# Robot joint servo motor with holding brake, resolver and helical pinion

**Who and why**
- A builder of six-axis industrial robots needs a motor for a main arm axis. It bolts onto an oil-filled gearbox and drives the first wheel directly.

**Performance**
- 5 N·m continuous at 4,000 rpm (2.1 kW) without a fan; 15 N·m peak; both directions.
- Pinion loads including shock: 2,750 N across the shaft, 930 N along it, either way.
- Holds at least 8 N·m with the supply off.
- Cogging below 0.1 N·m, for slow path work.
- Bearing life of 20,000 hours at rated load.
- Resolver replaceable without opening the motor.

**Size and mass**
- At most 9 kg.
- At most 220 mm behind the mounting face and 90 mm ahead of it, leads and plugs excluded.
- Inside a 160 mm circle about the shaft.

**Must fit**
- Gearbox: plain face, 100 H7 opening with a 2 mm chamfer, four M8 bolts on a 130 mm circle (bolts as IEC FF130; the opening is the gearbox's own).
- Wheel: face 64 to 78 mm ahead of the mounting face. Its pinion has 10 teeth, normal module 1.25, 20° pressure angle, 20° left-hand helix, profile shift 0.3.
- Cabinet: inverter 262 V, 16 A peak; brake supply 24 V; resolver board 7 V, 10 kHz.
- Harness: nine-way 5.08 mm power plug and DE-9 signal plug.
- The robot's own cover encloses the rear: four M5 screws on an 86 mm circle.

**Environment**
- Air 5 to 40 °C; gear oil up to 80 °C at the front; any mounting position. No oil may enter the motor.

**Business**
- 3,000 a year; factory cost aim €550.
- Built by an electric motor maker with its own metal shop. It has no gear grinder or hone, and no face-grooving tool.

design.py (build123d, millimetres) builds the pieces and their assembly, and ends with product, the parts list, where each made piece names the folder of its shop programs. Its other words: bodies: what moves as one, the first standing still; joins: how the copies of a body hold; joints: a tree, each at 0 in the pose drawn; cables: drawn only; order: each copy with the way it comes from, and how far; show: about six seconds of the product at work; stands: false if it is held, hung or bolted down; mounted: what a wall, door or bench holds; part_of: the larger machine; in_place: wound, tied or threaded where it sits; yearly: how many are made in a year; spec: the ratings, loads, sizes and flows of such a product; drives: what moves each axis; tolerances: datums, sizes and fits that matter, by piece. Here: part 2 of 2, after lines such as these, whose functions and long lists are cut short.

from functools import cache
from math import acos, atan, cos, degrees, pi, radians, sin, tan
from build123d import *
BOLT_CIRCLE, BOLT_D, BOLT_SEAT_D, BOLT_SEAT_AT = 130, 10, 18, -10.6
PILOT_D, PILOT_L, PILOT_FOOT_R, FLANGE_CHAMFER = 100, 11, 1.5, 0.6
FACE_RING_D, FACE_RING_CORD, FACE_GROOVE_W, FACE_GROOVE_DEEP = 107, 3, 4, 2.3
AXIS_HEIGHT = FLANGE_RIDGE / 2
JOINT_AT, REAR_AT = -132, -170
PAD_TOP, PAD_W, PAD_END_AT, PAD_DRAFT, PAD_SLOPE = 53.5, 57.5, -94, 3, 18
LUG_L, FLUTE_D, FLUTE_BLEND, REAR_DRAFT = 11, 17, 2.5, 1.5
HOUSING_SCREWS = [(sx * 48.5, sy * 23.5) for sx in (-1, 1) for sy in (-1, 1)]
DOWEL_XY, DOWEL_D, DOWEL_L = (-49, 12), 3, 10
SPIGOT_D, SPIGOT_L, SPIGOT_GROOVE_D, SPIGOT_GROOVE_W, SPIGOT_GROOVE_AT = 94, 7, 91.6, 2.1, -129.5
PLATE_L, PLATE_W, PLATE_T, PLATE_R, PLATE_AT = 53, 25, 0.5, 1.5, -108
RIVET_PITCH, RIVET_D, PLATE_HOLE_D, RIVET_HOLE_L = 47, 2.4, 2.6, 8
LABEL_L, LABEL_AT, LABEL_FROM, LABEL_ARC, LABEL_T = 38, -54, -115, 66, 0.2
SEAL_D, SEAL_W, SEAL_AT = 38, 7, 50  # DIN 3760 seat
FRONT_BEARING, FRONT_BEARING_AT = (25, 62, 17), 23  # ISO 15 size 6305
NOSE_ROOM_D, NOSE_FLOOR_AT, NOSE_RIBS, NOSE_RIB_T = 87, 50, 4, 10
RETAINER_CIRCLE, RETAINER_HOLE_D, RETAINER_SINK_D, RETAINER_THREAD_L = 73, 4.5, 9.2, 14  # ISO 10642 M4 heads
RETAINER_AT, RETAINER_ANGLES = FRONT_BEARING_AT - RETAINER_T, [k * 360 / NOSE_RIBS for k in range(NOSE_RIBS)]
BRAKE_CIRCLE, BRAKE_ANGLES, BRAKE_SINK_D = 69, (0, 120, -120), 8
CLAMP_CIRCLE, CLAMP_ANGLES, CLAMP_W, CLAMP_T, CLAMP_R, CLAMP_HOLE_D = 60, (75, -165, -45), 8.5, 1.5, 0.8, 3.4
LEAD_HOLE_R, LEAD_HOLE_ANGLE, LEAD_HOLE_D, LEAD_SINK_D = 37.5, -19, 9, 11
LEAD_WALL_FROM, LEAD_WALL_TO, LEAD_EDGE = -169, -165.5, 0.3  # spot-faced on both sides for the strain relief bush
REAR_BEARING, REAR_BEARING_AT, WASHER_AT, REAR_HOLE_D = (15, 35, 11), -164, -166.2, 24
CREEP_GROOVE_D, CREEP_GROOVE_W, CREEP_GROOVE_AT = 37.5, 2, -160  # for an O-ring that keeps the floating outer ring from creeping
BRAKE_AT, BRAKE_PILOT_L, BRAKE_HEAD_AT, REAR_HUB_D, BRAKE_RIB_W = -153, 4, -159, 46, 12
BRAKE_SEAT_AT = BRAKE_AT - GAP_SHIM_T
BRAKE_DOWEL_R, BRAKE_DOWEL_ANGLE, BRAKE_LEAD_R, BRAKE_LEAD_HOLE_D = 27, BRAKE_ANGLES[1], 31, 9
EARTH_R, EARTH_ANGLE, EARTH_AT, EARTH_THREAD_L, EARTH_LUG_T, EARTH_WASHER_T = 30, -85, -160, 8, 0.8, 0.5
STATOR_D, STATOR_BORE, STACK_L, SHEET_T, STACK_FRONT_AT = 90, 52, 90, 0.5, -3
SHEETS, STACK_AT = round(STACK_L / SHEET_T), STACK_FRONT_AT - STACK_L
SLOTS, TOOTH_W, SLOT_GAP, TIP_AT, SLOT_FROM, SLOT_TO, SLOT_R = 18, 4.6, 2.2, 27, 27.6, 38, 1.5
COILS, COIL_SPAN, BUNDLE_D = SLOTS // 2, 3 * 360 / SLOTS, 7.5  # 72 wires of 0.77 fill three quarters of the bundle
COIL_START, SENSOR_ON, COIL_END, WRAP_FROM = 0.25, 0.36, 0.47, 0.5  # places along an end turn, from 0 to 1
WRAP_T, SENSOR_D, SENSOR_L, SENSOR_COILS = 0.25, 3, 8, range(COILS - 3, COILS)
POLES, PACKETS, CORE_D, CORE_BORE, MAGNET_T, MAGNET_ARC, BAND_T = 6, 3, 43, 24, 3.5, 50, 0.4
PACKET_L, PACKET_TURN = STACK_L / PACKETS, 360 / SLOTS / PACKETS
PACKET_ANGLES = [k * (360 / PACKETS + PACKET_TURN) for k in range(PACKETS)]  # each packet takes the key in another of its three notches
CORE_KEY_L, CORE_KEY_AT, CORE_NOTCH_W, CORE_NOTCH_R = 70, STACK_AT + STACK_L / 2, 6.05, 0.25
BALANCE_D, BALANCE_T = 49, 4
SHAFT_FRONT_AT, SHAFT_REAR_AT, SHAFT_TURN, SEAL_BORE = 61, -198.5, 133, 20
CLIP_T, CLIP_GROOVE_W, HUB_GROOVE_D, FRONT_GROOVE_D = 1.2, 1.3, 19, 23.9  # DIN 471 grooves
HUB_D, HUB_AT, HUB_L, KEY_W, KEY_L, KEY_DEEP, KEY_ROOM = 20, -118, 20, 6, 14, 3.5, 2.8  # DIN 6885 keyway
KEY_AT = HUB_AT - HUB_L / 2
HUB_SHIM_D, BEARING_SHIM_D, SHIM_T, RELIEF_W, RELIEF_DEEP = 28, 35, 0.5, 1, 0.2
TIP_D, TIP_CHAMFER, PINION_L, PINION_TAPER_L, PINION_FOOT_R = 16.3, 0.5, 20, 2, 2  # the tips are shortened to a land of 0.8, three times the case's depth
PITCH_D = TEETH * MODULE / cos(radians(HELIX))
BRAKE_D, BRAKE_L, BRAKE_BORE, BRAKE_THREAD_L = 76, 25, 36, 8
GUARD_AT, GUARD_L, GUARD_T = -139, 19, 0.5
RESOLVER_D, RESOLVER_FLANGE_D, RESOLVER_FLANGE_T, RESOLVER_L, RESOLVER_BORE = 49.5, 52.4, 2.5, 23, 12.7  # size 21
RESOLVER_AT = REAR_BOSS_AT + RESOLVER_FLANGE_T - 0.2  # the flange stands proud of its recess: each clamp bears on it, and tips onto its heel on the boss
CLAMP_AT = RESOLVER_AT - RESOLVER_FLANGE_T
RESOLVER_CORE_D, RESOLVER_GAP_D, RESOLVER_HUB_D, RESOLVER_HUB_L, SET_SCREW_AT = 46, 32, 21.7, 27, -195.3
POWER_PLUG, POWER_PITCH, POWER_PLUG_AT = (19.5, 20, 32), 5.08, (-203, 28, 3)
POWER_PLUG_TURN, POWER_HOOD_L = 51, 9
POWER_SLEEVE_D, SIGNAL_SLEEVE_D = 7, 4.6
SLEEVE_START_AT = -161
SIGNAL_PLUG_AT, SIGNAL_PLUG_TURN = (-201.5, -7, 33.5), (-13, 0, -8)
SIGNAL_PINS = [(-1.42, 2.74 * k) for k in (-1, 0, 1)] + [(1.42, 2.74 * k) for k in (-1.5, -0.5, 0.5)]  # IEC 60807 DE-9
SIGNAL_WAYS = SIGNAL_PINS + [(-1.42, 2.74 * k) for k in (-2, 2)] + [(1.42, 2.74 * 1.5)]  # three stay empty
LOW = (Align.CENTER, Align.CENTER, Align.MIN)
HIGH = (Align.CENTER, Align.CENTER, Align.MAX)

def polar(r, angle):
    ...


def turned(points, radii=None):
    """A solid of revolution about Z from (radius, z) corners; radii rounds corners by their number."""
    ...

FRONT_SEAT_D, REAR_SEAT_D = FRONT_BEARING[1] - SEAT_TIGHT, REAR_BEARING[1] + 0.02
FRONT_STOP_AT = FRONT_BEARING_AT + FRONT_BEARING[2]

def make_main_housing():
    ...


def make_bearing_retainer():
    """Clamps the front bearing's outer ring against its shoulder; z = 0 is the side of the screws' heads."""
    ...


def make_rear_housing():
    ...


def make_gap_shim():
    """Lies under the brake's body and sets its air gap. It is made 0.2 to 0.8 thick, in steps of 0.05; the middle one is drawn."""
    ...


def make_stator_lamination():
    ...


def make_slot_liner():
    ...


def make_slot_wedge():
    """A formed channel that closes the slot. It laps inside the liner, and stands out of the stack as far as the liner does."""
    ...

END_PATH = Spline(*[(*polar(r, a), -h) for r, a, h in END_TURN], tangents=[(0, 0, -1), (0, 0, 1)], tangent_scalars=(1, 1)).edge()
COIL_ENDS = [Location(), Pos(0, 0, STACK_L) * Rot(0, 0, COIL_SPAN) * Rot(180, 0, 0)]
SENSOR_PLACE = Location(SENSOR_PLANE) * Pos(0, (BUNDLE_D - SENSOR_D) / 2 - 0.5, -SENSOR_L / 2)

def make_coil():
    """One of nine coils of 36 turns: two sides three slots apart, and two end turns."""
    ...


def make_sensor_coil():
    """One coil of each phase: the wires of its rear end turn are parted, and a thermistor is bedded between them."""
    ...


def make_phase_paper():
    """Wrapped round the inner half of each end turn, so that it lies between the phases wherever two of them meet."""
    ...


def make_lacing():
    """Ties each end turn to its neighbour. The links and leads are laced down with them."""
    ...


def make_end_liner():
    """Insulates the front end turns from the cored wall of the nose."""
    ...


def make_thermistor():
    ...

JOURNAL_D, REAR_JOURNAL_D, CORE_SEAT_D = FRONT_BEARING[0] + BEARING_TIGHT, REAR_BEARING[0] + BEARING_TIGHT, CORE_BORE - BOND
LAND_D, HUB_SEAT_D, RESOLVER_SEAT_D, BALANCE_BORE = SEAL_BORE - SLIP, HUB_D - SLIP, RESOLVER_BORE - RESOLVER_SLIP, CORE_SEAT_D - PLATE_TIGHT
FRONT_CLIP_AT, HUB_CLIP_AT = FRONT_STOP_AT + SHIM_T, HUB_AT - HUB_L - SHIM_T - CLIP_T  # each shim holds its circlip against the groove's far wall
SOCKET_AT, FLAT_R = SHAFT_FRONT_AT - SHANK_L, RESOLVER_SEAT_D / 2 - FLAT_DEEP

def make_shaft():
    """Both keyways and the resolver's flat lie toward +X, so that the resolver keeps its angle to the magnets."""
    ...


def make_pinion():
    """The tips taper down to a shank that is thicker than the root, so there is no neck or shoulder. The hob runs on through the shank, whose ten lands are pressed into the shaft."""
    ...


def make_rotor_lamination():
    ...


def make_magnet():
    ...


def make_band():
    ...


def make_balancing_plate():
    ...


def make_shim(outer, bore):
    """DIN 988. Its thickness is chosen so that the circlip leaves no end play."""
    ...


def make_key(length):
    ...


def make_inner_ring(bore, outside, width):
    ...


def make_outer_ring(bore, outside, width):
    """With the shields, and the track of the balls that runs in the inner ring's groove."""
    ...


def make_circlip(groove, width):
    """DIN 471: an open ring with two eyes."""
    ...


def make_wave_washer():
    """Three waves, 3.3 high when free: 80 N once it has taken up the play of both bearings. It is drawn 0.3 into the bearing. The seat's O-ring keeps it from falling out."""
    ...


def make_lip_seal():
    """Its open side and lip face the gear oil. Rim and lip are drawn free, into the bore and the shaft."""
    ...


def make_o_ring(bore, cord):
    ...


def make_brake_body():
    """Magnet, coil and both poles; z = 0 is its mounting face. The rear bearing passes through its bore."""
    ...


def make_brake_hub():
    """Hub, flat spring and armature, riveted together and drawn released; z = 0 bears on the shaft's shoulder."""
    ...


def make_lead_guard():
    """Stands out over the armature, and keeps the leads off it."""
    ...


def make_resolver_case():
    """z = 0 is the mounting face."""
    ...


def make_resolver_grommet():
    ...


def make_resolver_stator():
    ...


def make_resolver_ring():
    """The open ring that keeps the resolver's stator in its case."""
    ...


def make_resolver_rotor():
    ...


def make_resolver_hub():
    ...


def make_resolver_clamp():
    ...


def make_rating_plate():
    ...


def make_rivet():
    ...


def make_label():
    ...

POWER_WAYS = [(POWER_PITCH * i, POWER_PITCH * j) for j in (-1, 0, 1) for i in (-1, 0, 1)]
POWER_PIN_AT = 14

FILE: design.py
def make_power_plug():
    """Nine ways with a hood and two latches; the wires enter at z = 0."""
    w, h, length = POWER_PLUG
    with BuildPart() as part:
        Box(w, h, length, align=LOW)
        with Locations((0, 0, length)):
            Box(w + 1, h, POWER_HOOD_L, align=HIGH)
            Box(w - 1, h - 2, POWER_HOOD_L, align=HIGH, mode=Mode.SUBTRACT)
            Box(w - 6, h, POWER_HOOD_L, align=HIGH, mode=Mode.SUBTRACT)
        with Locations(*POWER_WAYS):
            Cylinder(2, POWER_PIN_AT, align=LOW, mode=Mode.SUBTRACT)
            Cylinder(0.8, length, align=LOW, mode=Mode.SUBTRACT)
        for side in (-1, 1):
            with BuildSketch(Plane.YZ):
                latch = [(0, 13), (1.4, 13), (1.4, 5), (3.4, 5), (3.4, 10), (2.8, 11), (2.8, 28), (1.8, 29.5), (0.4, 27), (1.4, 27), (1.4, 16), (0, 16)]
                Polygon(*[(side * (h / 2 + y), z) for y, z in latch][::side], align=None)
            extrude(amount=2.5, both=True)
        with GridLocations(w - 2, h, 2, 2):
            Box(2, 3, 3, align=LOW)
    return part.part


def make_pin(d, length, barrel_d, barrel_l):
    """A crimp contact: the barrel that takes the wire ends at z = 0."""
    return turned([(0, -barrel_l), (barrel_d / 2, -barrel_l), (barrel_d / 2, 0), (d / 2, 0), (d / 2, length - d / 2), (d / 5, length), (0, length)])


def d_outline(wide, long, r):
    """The D of a D-subminiature plug, with sides at 10 degrees."""
    with BuildSketch() as sketch:
        Trapezoid(long, wide, 80, rotation=-90)
        fillet(sketch.vertices(), r)
    return sketch.sketch


def make_signal_shell():
    """IEC 60807 DE-9 plug shell; z = 0 is the front of its flange."""
    front, back, room = d_outline(9.2, 18.6, 2.9), d_outline(10.7, 20, 2.9), d_outline(8.3, 17.7, 2.5)
    with BuildPart() as part:
        with BuildSketch():
            RectangleRounded(12.5, 30.8, 1)
            with GridLocations(0, 25, 1, 2):
                Circle(1.5, mode=Mode.SUBTRACT)
        extrude(amount=-0.8)
        extrude(front, amount=6)
        extrude(back, amount=-4.5)
        extrude(room, amount=7, both=True, mode=Mode.SUBTRACT)
        with Locations((0, 0, 3.3)), GridLocations(9.2, 3.6, 2, 3):
            Box(0.4, 2, 2.6, mode=Mode.SUBTRACT)  # earthing dimples
    return part.part


def make_signal_insert():
    room = d_outline(8.3, 17.7, 2.5)
    with BuildPart() as part:
        extrude(room, amount=-4.5)
        with Locations((0, 0, -4.5)):
            Box(8, 15, 6.5, align=HIGH)
        with Locations(*SIGNAL_WAYS):
            Cylinder(0.5, 11, align=HIGH, mode=Mode.SUBTRACT)
        with Locations((0, 0, -5)), Locations(*SIGNAL_WAYS):
            Cylinder(1.1, 6, align=HIGH, mode=Mode.SUBTRACT)
    return part.part


def make_cable_tie():
    with BuildPart() as part:
        with BuildSketch():
            SlotOverall(17, 9.5)
            SlotOverall(15, 7.5, mode=Mode.SUBTRACT)
        extrude(amount=1.25, both=True)
        with Locations((0, 6, 0)):
            Box(4.5, 4, 4.5)
    return part.part


def make_lead_bush():
    """Closed round the power sleeve and snapped in from outside. The hole draws its jaws onto the leads, and its barb takes a pull on them."""
    r, bore = LEAD_HOLE_D / 2 - 0.05, POWER_SLEEVE_D / 2
    with BuildPart() as part:
        add(turned([(bore + 0.3, REAR_AT), (LEAD_SINK_D / 2 - 0.2, REAR_AT), (LEAD_SINK_D / 2 - 0.2, LEAD_WALL_FROM), (r, LEAD_WALL_FROM), (r, LEAD_WALL_TO),
                    (r + 0.7, LEAD_WALL_TO), (r + 0.7, LEAD_WALL_TO + 0.3), (r - 0.2, LEAD_WALL_TO + 2.5), (bore + 0.3, LEAD_WALL_TO + 2.5), (bore, LEAD_WALL_TO + 1),
                    (bore, LEAD_WALL_TO - 0.5), (bore - 0.4, LEAD_WALL_TO - 1.5), (bore, LEAD_WALL_FROM + 1), (bore, LEAD_WALL_FROM)]))
        with Locations((0, 0, LEAD_WALL_FROM)), PolarLocations(r, 4, 45):
            Box(4, 1.2, 8, align=LOW, mode=Mode.SUBTRACT)
    return part.part


def make_lock_washer():
    with BuildPart() as part:
        with BuildSketch():
            Circle(4)
            Circle(4.3 / 2, mode=Mode.SUBTRACT)
            with PolarLocations(4, 8):
                Rectangle(2, 1.2, mode=Mode.SUBTRACT)
        extrude(amount=EARTH_WASHER_T)
    return part.part


def make_earth_lug():
    with BuildPart() as part:
        with BuildSketch():
            Circle(4)
            Rectangle(9, 3.6, align=(Align.MIN, Align.CENTER))
            Circle(4.3 / 2, mode=Mode.SUBTRACT)
        extrude(amount=EARTH_LUG_T)
        with Locations(Location((6, 0, 1.9), (0, 90, 0))):
            Cylinder(1.7, 5, align=LOW)
    return part.part


def make_screw(d, length, head_d, head_h, key, pan=False):
    """A socket cap screw, or a pan head screw with a six-lobed recess."""
    head = [(head_d / 2, head_h * 0.8), (head_d * 0.28, head_h)] if pan else [(head_d / 2, head_h - 0.1 * d), (head_d / 2 - 0.1 * d, head_h)]
    with BuildPart() as part:
        add(turned([(0, -length), (d * 0.38, -length), (d / 2, d * 0.12 - length), (d / 2, 0), (head_d / 2, 0), *head, (0, head_h)], {5: d * 0.2} if pan else None))
        with BuildSketch(Plane.XY.offset(head_h)):
            if pan:
                Circle(key / 2)
                with PolarLocations(key * 0.56, 6):
                    Circle(key * 0.2, mode=Mode.SUBTRACT)
            else:
                RegularPolygon(key / 2, 6, major_radius=False)
        extrude(amount=-head_h * 0.55, mode=Mode.SUBTRACT)
    return part.part


def make_countersunk_screw(d, length, key):
    """ISO 10642; z = 0 is the top of its head."""
    with BuildPart() as part:
        add(turned([(0, -length), (d * 0.38, -length), (d / 2, d * 0.12 - length), (d / 2, -0.62 * d), (1.12 * d, 0), (0, 0)]))
        with BuildSketch():
            RegularPolygon(key / 2, 6, major_radius=False)
        extrude(amount=-0.4 * d, mode=Mode.SUBTRACT)
    return part.part


def make_set_screw():
    with BuildPart() as part:
        add(turned([(0, -4), (1.1, -4), (1.5, -3.6), (1.5, 0), (0, 0)]))
        with BuildSketch():
            RegularPolygon(0.75, 6, major_radius=False)
        extrude(amount=-1.5, mode=Mode.SUBTRACT)
    return part.part


def make_dowel():
    with BuildPart() as part:
        Cylinder(DOWEL_D / 2, DOWEL_L, align=LOW)
        chamfer(part.edges().filter_by(GeomType.CIRCLE), 0.3)
    return part.part


# ---------------------------------------------------------------- places

def at(x=0, turn=0, r=0, xy=(0, 0), back=False):
    """The place of a piece whose Z lies along the shaft at x: turned about it, r out from it, or facing back."""
    return Location(Plane((x, 0, AXIS_HEIGHT), x_dir=(0, 1, 0), z_dir=(1, 0, 0))) * Pos(*xy) * Rot(0, 0, turn) * Pos(r, 0) * Rot(180 * back, 0, 0)


def beside(x, y, z):
    """A point by its place along the shaft and its offsets from it."""
    return Vector(x, y, z + AXIS_HEIGHT)


POWER_PLACE = Location(Plane(beside(*POWER_PLUG_AT), x_dir=(0, *polar(1, POWER_PLUG_TURN)), z_dir=(-1, 0, 0)))
SIGNAL_PLACE = Pos(beside(*SIGNAL_PLUG_AT)) * Rot(*SIGNAL_PLUG_TURN)
PLATE_PLACE = Location(Plane(beside(PLATE_AT, -PAD_TOP, 0), x_dir=(0, 0, 1), z_dir=(0, -1, 0)))
RIVET_PLACES = [PLATE_PLACE * Pos(side * RIVET_PITCH / 2, 0, PLATE_T) for side in (-1, 1)]
COIL_PLACES = [at(STACK_AT, k * 360 / COILS) for k in range(COILS)]
MAGNET_ANGLES = [SHAFT_TURN + turn + pole * 360 / POLES for turn in PACKET_ANGLES for pole in range(POLES)]
FOLD_TURN, FOLD_PITCH, FOLD_AT, TIE_AT = 75, 7.5, -188, -184
FOLD_PLACE = at(0, FOLD_TURN, xy=polar(LEAD_HOLE_R, LEAD_HOLE_ANGLE))
TIE_PLACE = FOLD_PLACE * Pos(FOLD_PITCH / 2, 0, TIE_AT)
EARTH_PLACE = at(EARTH_AT, EARTH_ANGLE, EARTH_R) * Rot(0, 0, 95)


# ---------------------------------------------------------------- leads

def stop(place, point=(0, 0, 0), way=(0, 0, -1)):
    """A point of a lead and its direction there, given in the coordinates of a place."""
    p = (place * Pos(*point)).position
    return p, ((place * Pos(*point) * Pos(*way)).position - p).normalized()


def lead(d, colour, stops):
    return {"d": d, "finish": colour + " plastic", "through": [["frame", [round(v, 2) for v in p], [round(v, 3) for v in way]] for p, way in stops]}


def in_fold(a=0, b=0):
    """The way through the folded power sleeve, a and b off its middle."""
    r, out_at, out_r = FOLD_PITCH / 2, TIE_AT + 2.5, 6
    turn = [stop(FOLD_PLACE, (r - (r - a) * cos(t), b, FOLD_AT - (r - a) * sin(t)), (sin(t), 0, -cos(t))) for t in (0, pi / 2, pi)]
    return [stop(FOLD_PLACE, (a, b, SLEEVE_START_AT)), *turn, stop(FOLD_PLACE, (FOLD_PITCH - a, b, out_at), (0, 0, 1)),
            stop(FOLD_PLACE, (FOLD_PITCH + out_r, b, out_at + out_r + a), (1, 0, 0))]


def power_lead(d, colour, start, a, b, way):
    """From its start inside the motor, through the sleeve, round to its pin."""
    bend = stop(FOLD_PLACE, (FOLD_PITCH + 14 + a, b + 1.5, TIE_AT), (0, 0.3, -1))
    return lead(d, colour, [*start, *in_fold(a, b), bend, stop(POWER_PLACE, (*POWER_WAYS[way], 0), (0, 0, 1)), stop(POWER_PLACE, (*POWER_WAYS[way], POWER_PIN_AT - 6), (0, 0, 1))])


def past_brake(angle):
    """Between the brake and the rear housing's wall."""
    return [stop(at(x, angle, BRAKE_D / 2 + 2.4)) for x in (HUB_AT - 4, BRAKE_AT + 1)]


def on_coil(coil, where):
    """The angle and the point at which a coil's start or end comes out of its rear end turn."""
    p = END_PATH @ where
    return coil * 360 / COILS + degrees(atan(p.Y / p.X)), COIL_PLACES[coil % COILS] * Pos(p) * Pos(0, 0, -BUNDLE_D / 2)


def on_sensor(coil, side):
    """The same for one of a thermistor's two leads."""
    return on_coil(coil, SENSOR_ON)[0], COIL_PLACES[coil % COILS] * Pos((SENSOR_PLACE * Pos(0, SENSOR_D / 2, SENSOR_L / 2 + 2 * side)).position)


def over_coils(start, end, r, high):
    """Along the top of the rear end turns, between two angles."""
    side, count = (end > start) - (end < start), int(abs(end - start) // 15)
    return [stop(at(STACK_AT - high, start + (end - start) * (k + 0.5) / count, r), way=(0, side, 0)) for k in range(count)]


def from_winding(terminal, angle, r, high):
    """From a coil or a thermistor to the side of the brake."""
    start, place = terminal
    return [stop(place), *over_coils(start, angle, r, high), *past_brake(angle)]


def link(d, colour, start, end, r, high):
    """A sleeved wire from one terminal of the winding to another."""
    side = (end[0] > start[0]) - (end[0] < start[0])
    slant = lambda angle, z: (*polar(0.5 * side, (angle % (360 / COILS)) + 90), z)
    return lead(d, colour, [stop(start[1], way=slant(start[0], -1)), *over_coils(start[0], end[0], r, high), stop(end[1], way=slant(end[0], 1))])


SIGNAL_SLEEVE = [(-183.5, -30, -2.5), (-183.5, -37, -5), (-185, -43, -7.5), (-189, -46.5, -7.5), (-193.5, -45, -3.5), (-197.5, -37, 4.5), (-200, -29.5, 10.5), (-201.5, -22.5, 15.5)]


def in_signal_sleeve(a=0, b=0):
    """The way through the signal sleeve, a and b off its middle."""
    path = Edge.make_spline([beside(*p) for p in SIGNAL_SLEEVE])
    ways = [(path @ (k / 10), path % (k / 10)) for k in range(11)]
    flat = ways[0][1].cross(ways[-1][1]).normalized()
    return [(p + flat.cross(way).normalized() * a + way.cross(flat.cross(way)).normalized() * b, way) for p, way in ways]


def signal_lead(colour, k):
    """From the resolver's winding, through its grommet and the sleeve, to a pin."""
    a, b = polar(1.1, 60 * k)
    sleeve = in_signal_sleeve(a, b)
    start = sleeve[0][0] + Vector(-1.5, 7, 1.3)
    return lead(0.9, colour, [(start, Vector(0, -1, 0)), *sleeve, stop(SIGNAL_PLACE, (*SIGNAL_PINS[k], -11), (0, 0, 1)), stop(SIGNAL_PLACE, (*SIGNAL_PINS[k], -9), (0, 0, 1))])


if __name__ == "__main__":
    stator_sheet, rotor_sheet, liner, wedge, coil, magnet = make_stator_lamination(), make_rotor_lamination(), make_slot_liner(), make_slot_wedge(), make_coil(), make_magnet()
    sensor_coil, thermistor, phase_paper, lacing = make_sensor_coil(), make_thermistor(), make_phase_paper(), make_lacing()
    balancing_plate, clamp, rivet, dowel = make_balancing_plate(), make_resolver_clamp(), make_rivet(), make_dowel()
    housing_screw, brake_screw, clamp_screw = make_screw(5, 20, 9.5, 3.7, 4.5, pan=True), make_screw(4, 12, 7, 4, 3), make_screw(3, 8, 5.5, 3, 2.5)

    retainer_screw, power_pin, signal_pin = make_countersunk_screw(4, 16, 2.5), make_pin(1.6, 17, 3, 6), make_pin(1, 10.4, 2, 4)
    assembly = Compound(children=[
        at() * make_main_housing(),  # Main housing-1
        at() * make_rear_housing(),  # Rear housing-1
        *[at(STACK_AT + k * SHEET_T) * stator_sheet for k in range(SHEETS)],  # Stator lamination
        *[at(STACK_AT, k * 360 / SLOTS) * liner for k in range(SLOTS)],  # Slot liner
        *[place * coil for k, place in enumerate(COIL_PLACES) if k not in SENSOR_COILS],  # Coil
        *[COIL_PLACES[k] * sensor_coil for k in SENSOR_COILS],  # Sensor coil
        *[at(STACK_AT, k * 360 / SLOTS) * wedge for k in range(SLOTS)],  # Slot wedge
        *[COIL_PLACES[k] * SENSOR_PLACE * thermistor for k in SENSOR_COILS],  # Thermistor
        *[place * end * phase_paper for place in COIL_PLACES for end in COIL_ENDS],  # Phase paper
        *[place * end * lacing for place in COIL_PLACES for end in COIL_ENDS],  # Lacing
        at(STACK_FRONT_AT + 0.5) * make_end_liner(),  # End turn liner-1
        at(0, SHAFT_TURN) * make_shaft(),  # Shaft-1
        at(SHAFT_FRONT_AT) * make_pinion(),  # Pinion-1
        *[at(x) * balancing_plate for x in (STACK_FRONT_AT, STACK_AT - BALANCE_T)],  # Balancing plate
        at(CORE_KEY_AT, SHAFT_TURN, CORE_BORE / 2 - KEY_DEEP) * make_key(CORE_KEY_L),  # Core key-1
        *[at(STACK_FRONT_AT - (k + 1) * SHEET_T, SHAFT_TURN + PACKET_ANGLES[k * PACKETS // SHEETS]) * rotor_sheet for k in range(SHEETS)],  # Rotor lamination
        *[at(STACK_FRONT_AT - (k // POLES + 1) * PACKET_L, angle) * magnet for k, angle in enumerate(MAGNET_ANGLES)],  # Magnet
        at(STACK_AT) * make_band(),  # Rotor band-1
        at(FRONT_BEARING_AT) * make_outer_ring(*FRONT_BEARING),  # Front bearing outer ring-1
        at(FRONT_BEARING_AT) * make_inner_ring(*FRONT_BEARING),  # Front bearing inner ring-1
        at(RETAINER_AT) * make_bearing_retainer(),  # Bearing retainer-1
        *[at(RETAINER_AT + (RETAINER_SINK_D - 2.24 * 4) / 2, a, RETAINER_CIRCLE / 2, back=True) * retainer_screw for a in RETAINER_ANGLES],  # Retainer screw
        at(FRONT_STOP_AT) * make_shim(BEARING_SHIM_D, FRONT_BEARING[0]),  # Bearing shim-1
        at(FRONT_CLIP_AT) * make_circlip(FRONT_GROOVE_D, 3),  # Bearing circlip-1
        at(SEAL_AT) * make_lip_seal(),  # Lip seal-1
        at(KEY_AT, SHAFT_TURN, HUB_D / 2 - KEY_DEEP) * make_key(KEY_L),  # Key-1
        at(HUB_AT, SHAFT_TURN) * make_brake_hub(),  # Brake hub-1
        at(HUB_CLIP_AT + CLIP_T) * make_shim(HUB_SHIM_D, HUB_D),  # Brake shim-1
        at(HUB_CLIP_AT) * make_circlip(HUB_GROOVE_D, 2.6),  # Shaft circlip-1
        at(BRAKE_SEAT_AT) * make_gap_shim(),  # Gap shim-1
        at(BRAKE_AT) * make_brake_body(),  # Brake body-1
        at(GUARD_AT) * make_lead_guard(),  # Lead guard-1
        *[at(BRAKE_HEAD_AT, a, BRAKE_CIRCLE / 2, back=True) * brake_screw for a in BRAKE_ANGLES],  # Brake screw
        at(REAR_BEARING_AT) * make_outer_ring(*REAR_BEARING),  # Rear bearing outer ring-1
        at(REAR_BEARING_AT) * make_inner_ring(*REAR_BEARING),  # Rear bearing inner ring-1
        at(WASHER_AT) * make_wave_washer(),  # Wave washer-1
        at(SPIGOT_GROOVE_AT + SPIGOT_GROOVE_W / 2) * make_o_ring(91.5, 1.5),  # Spigot O-ring-1
        at(CREEP_GROOVE_AT + CREEP_GROOVE_W / 2) * make_o_ring(REAR_BEARING[1], 1.5),  # Bearing O-ring-1
        at(JOINT_AT - DOWEL_L * 0.4, xy=DOWEL_XY) * dowel,  # Dowel-1
        at(BRAKE_SEAT_AT - DOWEL_L * 0.6, BRAKE_DOWEL_ANGLE, BRAKE_DOWEL_R) * dowel,  # Dowel-2
        *[at(JOINT_AT - LUG_L, xy=xy, back=True) * housing_screw for xy in HOUSING_SCREWS],  # Housing screw
        EARTH_PLACE * make_earth_lug(),  # Earth lug-1
        EARTH_PLACE * Pos(0, 0, EARTH_LUG_T) * make_lock_washer(),  # Lock washer-1
        EARTH_PLACE * Pos(0, 0, EARTH_LUG_T + EARTH_WASHER_T) * make_screw(4, 8, 7, 4, 3),  # Earth screw-1
        at(RESOLVER_AT) * make_resolver_case(),  # Resolver case-1
        at(RESOLVER_AT) * make_resolver_stator(),  # Resolver stator-1
        at(RESOLVER_AT) * make_resolver_grommet(),  # Resolver grommet-1
        at(RESOLVER_AT) * make_resolver_ring(),  # Resolver ring-1
        at(RESOLVER_AT) * make_resolver_rotor(),  # Resolver rotor-1
        at(RESOLVER_AT, SHAFT_TURN) * make_resolver_hub(),  # Resolver hub-1
        at(SET_SCREW_AT, SHAFT_TURN, FLAT_R + 4) * Rot(0, 90, 0) * make_set_screw(),  # Set screw-1
        *[at(CLAMP_AT, a, CLAMP_CIRCLE / 2, back=True) * clamp for a in CLAMP_ANGLES],  # Resolver clamp
        *[at(CLAMP_AT - CLAMP_T, a, CLAMP_CIRCLE / 2, back=True) * clamp_screw for a in CLAMP_ANGLES],  # Clamp screw
        at(FACE_RING_CORD / 2 - FACE_GROOVE_DEEP) * make_o_ring(FACE_RING_D, FACE_RING_CORD),  # Flange O-ring-1
        PLATE_PLACE * make_rating_plate(),  # Rating plate-1
        *[place * rivet for place in RIVET_PLACES],  # Rivet
        at(LABEL_AT, LABEL_FROM) * make_label(),  # Warning label-1
        POWER_PLACE * make_power_plug(),  # Power plug-1
        *[POWER_PLACE * Pos(*way, POWER_PIN_AT) * power_pin for way in POWER_WAYS[:8]],  # Power pin
        SIGNAL_PLACE * make_signal_shell(),  # Signal plug shell-1
        SIGNAL_PLACE * make_signal_insert(),  # Signal plug insert-1
        *[SIGNAL_PLACE * Pos(*way, -5) * signal_pin for way in SIGNAL_PINS],  # Signal pin
        TIE_PLACE * make_cable_tie(),  # Cable tie-1
        at(0, LEAD_HOLE_ANGLE, LEAD_HOLE_R) * make_lead_bush(),  # Lead bush-1
    ])


def copies(name, count, first=1):
    return [f"{name}-{k}" for k in range(first, first + count)]


def put(names, side=-1, travel=30):
    """A step along the shaft: side -1 comes from the rear, 1 from the pinion's end."""
    return {"put": [names] if isinstance(names, str) else names, "from": [side, 0, 0], "travel": travel}


def bought(name, material, finish, grams, **more):
    return {"bought": name, "material": material, "finish": finish, "grams": grams, **more}


def tapped(d, pitch, start, end):
    return {"male": False, "d": d, "pitch": pitch, "from": list(start), "to": list(end)}


STATOR_SHEETS, ROTOR_SHEETS, MAGNETS = copies("Stator lamination", SHEETS), copies("Rotor lamination", SHEETS), copies("Magnet", POLES * PACKETS)
PACKET_SHEETS = [ROTOR_SHEETS[k * SHEETS // PACKETS:(k + 1) * SHEETS // PACKETS] for k in range(PACKETS)]
LINERS, WEDGES, PAPERS, LACES = (copies(name, SLOTS) for name in ("Slot liner", "Slot wedge", "Phase paper", "Lacing"))
COIL_COPIES, THERMISTORS = copies("Coil", COILS - 3) + copies("Sensor coil", 3), copies("Thermistor", 3)
RESOLVER_PARTS = ["Resolver case-1", "Resolver stator-1", "Resolver grommet-1", "Resolver ring-1", "Resolver rotor-1", "Resolver hub-1"]
WIRE = "enamelled copper winding wire 2 x 0.71, class F, 36 turns"
FRONT_BEARING_NAME = "deep-groove ball bearing 6305-2Z/C3, 25 x 62 x 17"
BRAKE = "permanent-magnet holding brake 24 V 16 W 9 N m, size 07, air gap 0.15 to 0.8"
RESOLVER = "brushless resolver size 21 TS2640N141E172, 7 V 10 kHz"
POWER_NAME, SIGNAL_NAME = "crimp plug 9-way 5.08 mm, 400 V 16 A", "D-sub crimp plug DE-9"
FRONT_SEAT_AT = FRONT_BEARING_AT + FRONT_BEARING[2] / 2
MESH = [SHAFT_FRONT_AT + PINION_L / 2, 0, AXIS_HEIGHT + PITCH_D / 2]

product = {
    "name": "Robot joint servo motor PS 90/6-90 with brake, resolver and helical pinion",
    "yearly": 3000,
    "part_of": "six-axis industrial robot",
    "pieces": {
        "Main housing": {"folder": "main_housing", "material": "aluminium A356", "finish": "#f26a21 paint"},
        "Rear housing": {"folder": "rear_housing", "material": "aluminium A356", "finish": "#f26a21 paint"},
        "Stator lamination": {"folder": "stator_lamination", "material": "electrical steel M400-50A", "finish": "steel"},
        "Rotor lamination": {"folder": "rotor_lamination", "material": "electrical steel M400-50A", "finish": "steel"},
        "Shaft": {"folder": "shaft", "material": "alloy steel 42CrMo4", "finish": "steel"},
        "Pinion": {"folder": "pinion", "material": "case-hardening steel 16MnCr5", "finish": "blackened steel"},
        "Bearing retainer": {"folder": "bearing_retainer", "material": "structural steel S355", "finish": "zinc steel"},
        "Gap shim": {"folder": "gap_shim", "material": "stainless spring steel 301", "finish": "stainless steel"},
        "Balancing plate": {"folder": "balancing_plate", "material": "brass C360", "finish": "brass"},
        "Resolver clamp": {"folder": "resolver_clamp", "material": "stainless spring steel 301", "finish": "stainless steel"},
        "Rating plate": {"folder": "rating_plate", "material": "aluminium 1050-H14", "finish": "aluminium"},
        "Slot liner": bought("aramid slot insulation 0.25, class F", "aramid paper", "#e8dcc0 plastic", 0.6, flexible=True),
        "Slot wedge": bought("formed aramid slot wedge 0.35, class F", "aramid paper", "#b59a55 plastic", 0.35, flexible=True),
        "Coil": bought(WIRE, "copper", "copper", 75),
        "Sensor coil": bought(WIRE + ", parted for a thermistor", "copper", "copper", 75),
        "Phase paper": bought("aramid phase insulation 0.25, class F", "aramid paper", "#e8dcc0 plastic", 0.15, flexible=True),
        "Lacing": bought("braided polyester lacing tape 1 x 0.3, class F", "PET", "white plastic", 0.03, flexible=True),
        "End turn liner": bought("aramid insulating strip 0.35 x 20, class F", "aramid paper", "#e8dcc0 plastic", 1.7, flexible=True),
        "Lead guard": bought("wound aramid insulating tube 76 x 0.5 x 19", "aramid paper", "#e8dcc0 plastic", 2.2),
        "Thermistor": bought("PTC thermistor 140 C, one bead of a DIN 44082 triplet", "PET", "blue plastic", 0.3),
        "Magnet": bought("NdFeB arc magnet N38SH 50 x 43 x 30", "sintered NdFeB", "nickel", 16),  # magnetised on the rotor, north and south in turn
        "Rotor band": bought("resin-impregnated glass banding tape", "glass-epoxy laminate", "#c9c48f plastic", 11),
        # Both bearings are 2Z/C3, greased for life. At 5 N m and 4,000 rpm the front one takes 980 N across and 360 N along: with C = 23.4 kN it lasts 27,000 hours.
        "Front bearing outer ring": bought(FRONT_BEARING_NAME, "bearing steel 100Cr6", "steel", 165),
        "Front bearing inner ring": bought(FRONT_BEARING_NAME, "bearing steel 100Cr6", "steel", 65),
        "Rear bearing outer ring": {"bought": "BEARING 6202"},
        "Rear bearing inner ring": {"bought": "BEARING 6202"},
        "Bearing shim": bought("shim ring DIN 988 25 x 35 x 0.5", "steel DC01", "steel", 1.8),
        "Bearing circlip": bought("circlip DIN 471 25 x 1.2", "spring steel", "blackened steel", 1.9, flexible=True),
        "Shaft circlip": bought("circlip DIN 471 20 x 1.2", "spring steel", "blackened steel", 1.3, flexible=True),
        "Wave washer": bought("bearing preload wave washer 34.8 x 28.8 x 0.5, 3.3 free", "spring steel", "blackened steel", 1.1, flexible=True),
        "Lip seal": bought("radial shaft seal DIN 3760 A 20 x 38 x 7 FKM", "rubber FKM", "black rubber", 10),
        "Flange O-ring": {"bought": "ORING 107x3"},
        "Spigot O-ring": {"bought": "ORING 91.5x1.5"},
        "Bearing O-ring": {"bought": "ORING 35x1.5"},
        "Core key": bought("parallel key DIN 6885 A 6 x 6 x 70", "steel C45", "steel", 19),
        "Key": bought("parallel key DIN 6885 A 6 x 6 x 14", "steel C45", "steel", 3.6),
        "Brake shim": bought("shim ring DIN 988 20 x 28 x 0.5", "steel DC01", "steel", 1.2),
        "Brake body": bought(BRAKE, "mild steel S235", "zinc steel", 560, threads=[tapped(4, 0.7, (*xy, 0), (*xy, BRAKE_THREAD_L)) for xy in (polar(BRAKE_CIRCLE / 2, a) for a in BRAKE_ANGLES)]),
        "Brake hub": bought(BRAKE, "mild steel S235", "steel", 210),
        "Resolver case": bought(RESOLVER, "aluminium 6061-T6", "aluminium", 18),
        "Resolver stator": bought(RESOLVER, "PBT-GF30", "#3d4a42 plastic", 100),
        "Resolver grommet": bought(RESOLVER, "PA6", "#d9cfb4 plastic", 0.2),
        "Resolver ring": bought(RESOLVER, "stainless spring steel 301", "stainless steel", 0.6),
        "Resolver rotor": bought(RESOLVER, "PBT-GF30", "#3d4a42 plastic", 50),
        "Resolver hub": bought(RESOLVER, "stainless steel 303", "stainless steel", 52, threads=[tapped(3, 0.5, *[(d / 2, 0, SET_SCREW_AT - RESOLVER_AT) for d in (RESOLVER_HUB_D, RESOLVER_BORE)])]),
        "Housing screw": {"bought": "ISO7045 M5x20", "finish": "#f26a21 paint"},  # ISO 14583, which has the same head with a six-lobed recess
        "Retainer screw": {"bought": "ISO10642 M4x16"},
        "Brake screw": {"bought": "ISO4762 M4x12"},
        "Clamp screw": {"bought": "ISO4762 M3x8", "finish": "zinc steel"},
        "Earth screw": {"bought": "ISO4762 M4x8", "finish": "zinc steel"},
        "Lock washer": bought("toothed lock washer DIN 6797 A 4.3", "spring steel", "zinc steel", 0.1),
        "Set screw": {"bought": "ISO4026 M3x4"},
        "Dowel": {"bought": "ISO2338 3x10"},
        "Earth lug": bought("crimp ring terminal M4, 1 mm2", "copper", "tin", 0.7),
        "Rivet": bought("grooved blind rivet 2.4 x 5, for blind holes", "aluminium 5052-H32", "#f26a21 paint", 0.1),
        "Warning label": bought("self-adhesive hot-surface label 57 x 38", "PET", "white plastic", 0.5, flexible=True),
        "Power plug": bought(POWER_NAME, "PA6-GF30 V0", "black plastic", 9),
        "Power pin": bought(POWER_NAME, "brass C260", "gold", 0.5),
        "Signal plug shell": bought(SIGNAL_NAME, "steel DC01", "tin", 3.5),
        "Signal plug insert": bought(SIGNAL_NAME, "PBT-GF30 V0", "black plastic", 1.8),
        "Signal pin": bought(SIGNAL_NAME, "brass C260", "gold", 0.15),
        "Cable tie": bought("cable tie 2.5 x 100", "PA6", "black plastic", 0.2, flexible=True),
        "Lead bush": bought("snap-in strain relief bush for a 9 hole and a 7 cable, heat-stabilised", "PA6", "black plastic", 0.2, flexible=True),
    },
    "bodies": {
        "frame": ["Main housing-1"],
        "rotor": ["Shaft-1", "Pinion-1", *copies("Balancing plate", 2), "Core key-1", *ROTOR_SHEETS, *MAGNETS, "Rotor band-1", "Front bearing inner ring-1", "Rear bearing inner ring-1",
                  "Bearing shim-1", "Bearing circlip-1", "Shaft circlip-1", "Key-1", "Brake shim-1", "Brake hub-1", "Resolver rotor-1", "Resolver hub-1", "Set screw-1"],
    },
    "joins": [
        # The sheets of the stator, and of each rotor packet, are stacked on a mandrel by their notches and baked together with bonding varnish.
        *[[a, b, "glue"] for stack in (STATOR_SHEETS, *PACKET_SHEETS) for a, b in zip(stack, stack[1:])],
        [STATOR_SHEETS[-1], "Main housing-1", "glue"],
        ["End turn liner-1", "Main housing-1", "glue"],
        ["Lead guard-1", "Brake body-1", "glue"],
        *[[liner, STATOR_SHEETS[0], "glue"] for liner in LINERS],
        *[[coil, LINERS[2 * k], "glue"] for k, coil in enumerate(COIL_COPIES)],
        *[[wedge, liner, "glue"] for wedge, liner in zip(WEDGES, LINERS)],
        *[[thermistor, COIL_COPIES[k], "glue"] for thermistor, k in zip(THERMISTORS, SENSOR_COILS)],
        *[[paper, COIL_COPIES[k // 2], "glue"] for k, paper in enumerate(PAPERS)],
        *[[lace, COIL_COPIES[k // 2], "tie"] for k, lace in enumerate(LACES)],
        *[[name, "Shaft-1", "press"] for name in ("Pinion-1", *copies("Balancing plate", 2), "Front bearing inner ring-1", "Rear bearing inner ring-1", "Core key-1", "Key-1")],
        *[[packet[0], "Shaft-1", "glue"] for packet in PACKET_SHEETS],
        *[[magnet, PACKET_SHEETS[k // POLES][0], "glue"] for k, magnet in enumerate(MAGNETS)],
        ["Rotor band-1", MAGNETS[0], "glue"],
        *[[clip, "Shaft-1", "snap"] for clip in ("Bearing circlip-1", "Shaft circlip-1")],
        ["Front bearing outer ring-1", "Main housing-1", "press"],
        ["Lead bush-1", "Rear housing-1", "snap"],
        ["Dowel-2", "Rear housing-1", "press"],
        ["Lip seal-1", "Main housing-1", "press"],
        ["Flange O-ring-1", "Main housing-1", "press"],  # it is stretched onto the groove's inner wall
        ["Dowel-1", "Main housing-1", "press"],
        *[[rivet, "Main housing-1", "press"] for rivet in copies("Rivet", 2)],  # setting swells each rivet until it fills its hole
        ["Warning label-1", "Main housing-1", "glue"],
    ],
    "joints": [{"name": "shaft", "type": "hinge", "on": "frame", "moves": "rotor", "at": [0, 0, AXIS_HEIGHT], "axis": [1, 0, 0]}],
    # 108 turns a phase give 0.94 N m an ampere hot, and 255 V between lines at 4,000 rpm cold. Peak torque holds to about 3,400 rpm. The brake holds 9 N m.
    "drives": [{"joint": "shaft", "by": ["Coil-1", "Magnet-1"], "rated": 5, "peak": 15, "speed": 24000, "brake": True}],
    # Rails, all from the robot's cabinet, whose stop circuit opens the motor contactors and drops the brake:
    #   motor: axis inverter with its fuses and current limit, 3 x 262 V, 5.3 A rated, 16 A peak; power plug 1 to 3, 1 mm2, to three coils in series a phase, in star
    #   earth: power plug 4, 1 mm2, to the lug in the rear housing; the bare joint faces and four screws carry it on to the main housing
    #   thermistors: drive input, 2.5 V, 2 mA; power plug 5 and 6, to three beads in series, one in each phase
    #   brake: brake output with suppressor, 24 V DC, 0.7 A; power plug 7 (plus) and 8
    #   resolver: measuring board, 7 V 10 kHz, 50 mA; signal plug, a pair each for excitation, sine and cosine
    "cables": [
        power_lead(1.8, "#e9a0a8", from_winding(on_coil(-2, COIL_START), -23, 39.5, 21.5), -0.95, -0.95, 0),
        power_lead(1.8, "#9fcf9f", from_winding(on_coil(-1, COIL_START), -19.5, 39.5, 21.5), 0.95, -0.95, 1),
        power_lead(1.8, "#e6d27a", from_winding(on_coil(0, COIL_START), -16, 39.5, 21.5), 0.95, 0.95, 2),
        power_lead(1.8, "#8fbf2f", [stop(EARTH_PLACE, (11, 0, 1.9), (1, 0, 0)), stop(at(BRAKE_AT - 3, -33, 34), way=(0.4, 1, 0))], -0.95, 0.95, 3),
        power_lead(1, "yellow", from_winding(on_sensor(-1, 1), -13, 42, 23), 0, -2.3, 4),
        power_lead(1, "yellow", from_winding(on_sensor(-3, -1), -26, 42, 23), -2.3, 0, 5),
        *[link(0.8, "yellow", on_sensor(coil, 1), on_sensor(coil + 1, -1), 41, 18.5) for coil in (-3, -2)],
        *[power_lead(1.1, colour, [stop(at(BRAKE_AT, LEAD_HOLE_ANGLE + side, BRAKE_LEAD_R))], a, b, way) for colour, side, a, b, way in (("blue", -2, 0, 2.3, 6), ("black", 2, 2.3, 0, 7))],
        # Each coil's end goes to the start of the next in its phase; the ends of the last three meet in the star point.
        *[link(1.2, "brown", on_coil(coil, COIL_END), on_coil(coil + 3, COIL_START), 33 + 1.6 * (coil % 3), 20.5) for coil in range(-2, 4)],
        *[link(1.2, "brown", on_coil(coil, COIL_END), on_coil(5, COIL_END), 38.5, 20.5) for coil in (4, 6)],
        lead(POWER_SLEEVE_D, "#f2a10c", in_fold()),
        *[signal_lead(colour, k) for k, colour in enumerate(("red", "black", "yellow", "blue", "white", "#f0e0a0"))],
        lead(SIGNAL_SLEEVE_D, "#f2a10c", in_signal_sleeve()),
    ],
    # Tightening: housing screws 3 N m, brake and retainer screws 2.5, clamp screws and set screw 0.5, all with thread locker; earth screw 1.5, dry on its lock washer.
    "order": [
        {"group": "stator", "steps": [
            *[put(sheet, 1, 5) for sheet in STATOR_SHEETS],
            put(LINERS, -1, STACK_L + 10),
            *[{"put": [coil], "in_place": "wound"} for coil in COIL_COPIES],
            {"put": WEDGES, "in_place": "threaded"},
            *[{"put": [thermistor], "from": list(stop(COIL_PLACES[k] * SENSOR_PLACE, way=(0, 1, 0))[1]), "travel": 25} for thermistor, k in zip(THERMISTORS, SENSOR_COILS)],
            {"put": PAPERS, "in_place": "wound"},
            {"put": LACES, "in_place": "tied"},
        ]},
        *[{"group": f"packet {k + 1}", "steps": [put(sheet, -1, 5) for sheet in packet]} for k, packet in enumerate(PACKET_SHEETS)],

        {"group": "rotor", "steps": [
            put("Shaft-1"),
            put("Pinion-1", 1),
            put("Balancing plate-1", -1, 220),  # both plates go on warm
            {"put": ["Core key-1"], "from": [0, *polar(1, SHAFT_TURN)], "travel": 20},
            *[put(f"@packet {k + 1}", -1, 220) for k in range(PACKETS)],
            put("Balancing plate-2", -1, 120),
            *[{"put": [magnet], "from": [0, *polar(1, angle)], "travel": 20} for magnet, angle in zip(MAGNETS, MAGNET_ANGLES)],
            {"put": ["Rotor band-1"], "in_place": "wound"},
            {"put": ["Key-1"], "from": [0, *polar(1, SHAFT_TURN)], "travel": 20},
            put("Brake hub-1", -1, 90),
            put("Brake shim-1", -1, 70),
            put("Shaft circlip-1", -1, 70),
            put(["Rear bearing outer ring-1", "Rear bearing inner ring-1"], -1, 55),  # a sleeve presses the inner ring, and a tube over the pinion backs the shaft's collar
        ]},
        put("Main housing-1"),
        put(["Front bearing outer ring-1", "Front bearing inner ring-1"], -1, 190),  # into the housing at 100 C
        put("Bearing retainer-1", -1, 175),
        put(copies("Retainer screw", NOSE_RIBS), -1, 180),
        put("End turn liner-1", -1, 170),
        put("Dowel-1"),
        put("@stator", -1, 165),  # the fixture clocks its notch to the dowel
        put("@rotor", -1, 220),  # the ram bears on the shaft's end, clear of the rear bearing, and a tube through the seal's seat backs the front inner ring
        put("Bearing shim-1", 1, 50),
        put("Bearing circlip-1", 1, 50),
        put("Lip seal-1", 1, 40),
        # The brake's gap is gauged with both halves open: joint face to armature, with 1 kN pushing the rotor rearward, and joint face to poles.
        # The gap shim makes the difference LEAST_GAP; three screws free it, and the release test checks it on the closed motor.
        {"group": "end", "steps": [
            put("Rear housing-1"),
            put("Dowel-2", 1, 45),
            put("Earth lug-1", 1, 45),
            put("Lock washer-1", 1, 45),
            put("Earth screw-1", 1, 45),
            put("Wave washer-1", 1, 45),
            put("Bearing O-ring-1", 1, 45),
            put("Gap shim-1", 1, 45),
            put("Brake body-1", 1, 45),  # its leads and the earth lead go out through the lead hole first
            put(copies("Brake screw", 3), -1, 35),
            put("Lead guard-1", 1, 45),
            put("Spigot O-ring-1", 1),
        ]},
        # The stator's five leads go through the open lead hole, and are drawn out as the end goes home with its brake released. No slack stays inside.
        put("@end", -1, 80),
        put(copies("Housing screw", 4), -1, 55),
        put("Lead bush-1"),  # over the sleeve, before the pins are crimped on
        put(RESOLVER_PARTS, -1, 35),
        {"put": ["Set screw-1"], "from": [0, *polar(1, SHAFT_TURN)], "travel": 25},
        # Phasing: 5 A of direct current from plug pin 1 to pins 2 and 3 holds the rotor, and the resolver's case is turned to read zero within 0.3 degrees, then clamped.
        put(copies("Resolver clamp", 3)),
        put(copies("Clamp screw", 3), -1, 35),
        put(["Power plug-1", *copies("Power pin", 8)]),
        put(["Signal plug shell-1", "Signal plug insert-1", *copies("Signal pin", 6)]),
        {"put": ["Cable tie-1"], "in_place": "tied"},
        {"put": ["Rating plate-1"], "from": [0, -1, 0], "travel": 20},
        {"put": copies("Rivet", 2), "from": [0, -1, 0], "travel": 20},
        {"put": ["Warning label-1"], "from": [0, 0, -1], "travel": 30},
        put("Flange O-ring-1", 1, 90),
    ],
    "show": [{"move": {"shaft": 720}, "seconds": 2.5}, {"move": {"shaft": 360}, "seconds": 1.5}, {"move": {"shaft": 0}, "seconds": 2}],
    # These seats are drawn in the middle of their bands: bearing journals k5, resolver journal g5, front seat M7. The pilot is j6.
    "tolerances": {
        "Shaft": {"features": [{"at": [-d / 2, 0, z], "size": "js5"} for d, z in (
            (JOURNAL_D, FRONT_SEAT_AT), (CORE_SEAT_D, CORE_KEY_AT), (REAR_JOURNAL_D, REAR_BEARING_AT), (RESOLVER_SEAT_D, SET_SCREW_AT))]},
        "Balancing plate": {"features": [{"at": [BALANCE_BORE / 2, 0, BALANCE_T / 2], "size": "JS7"}]},
        "Main housing": {"features": [{"at": [FRONT_SEAT_D / 2, 0, FRONT_SEAT_AT], "size": "JS7"}, {"at": [PILOT_D / 2, 0, PILOT_L / 2], "size": [-0.009, 0.013]}]},
    },
    "stands": False,
    "mounted": ["Main housing-1"],
    "spec": {
        "grams": 7600,
        "volts": 262,
        "watts": 2100,
        "mates": [["Main housing-1", f"PCD {BOLT_CIRCLE}"]],
        "loads": [{"joint": "shaft", "newton_metres": 15},
                  # Tooth force and the helix's thrust: peak torque gives 2420 and 820 N, and the rest is for shock
                  {"on": "Pinion-1", "newtons": 2750, "way": [0, 0, -1], "at": MESH},
                  {"on": "Pinion-1", "newtons": 930, "way": [-1, 0, 0], "at": MESH}],
    },
}
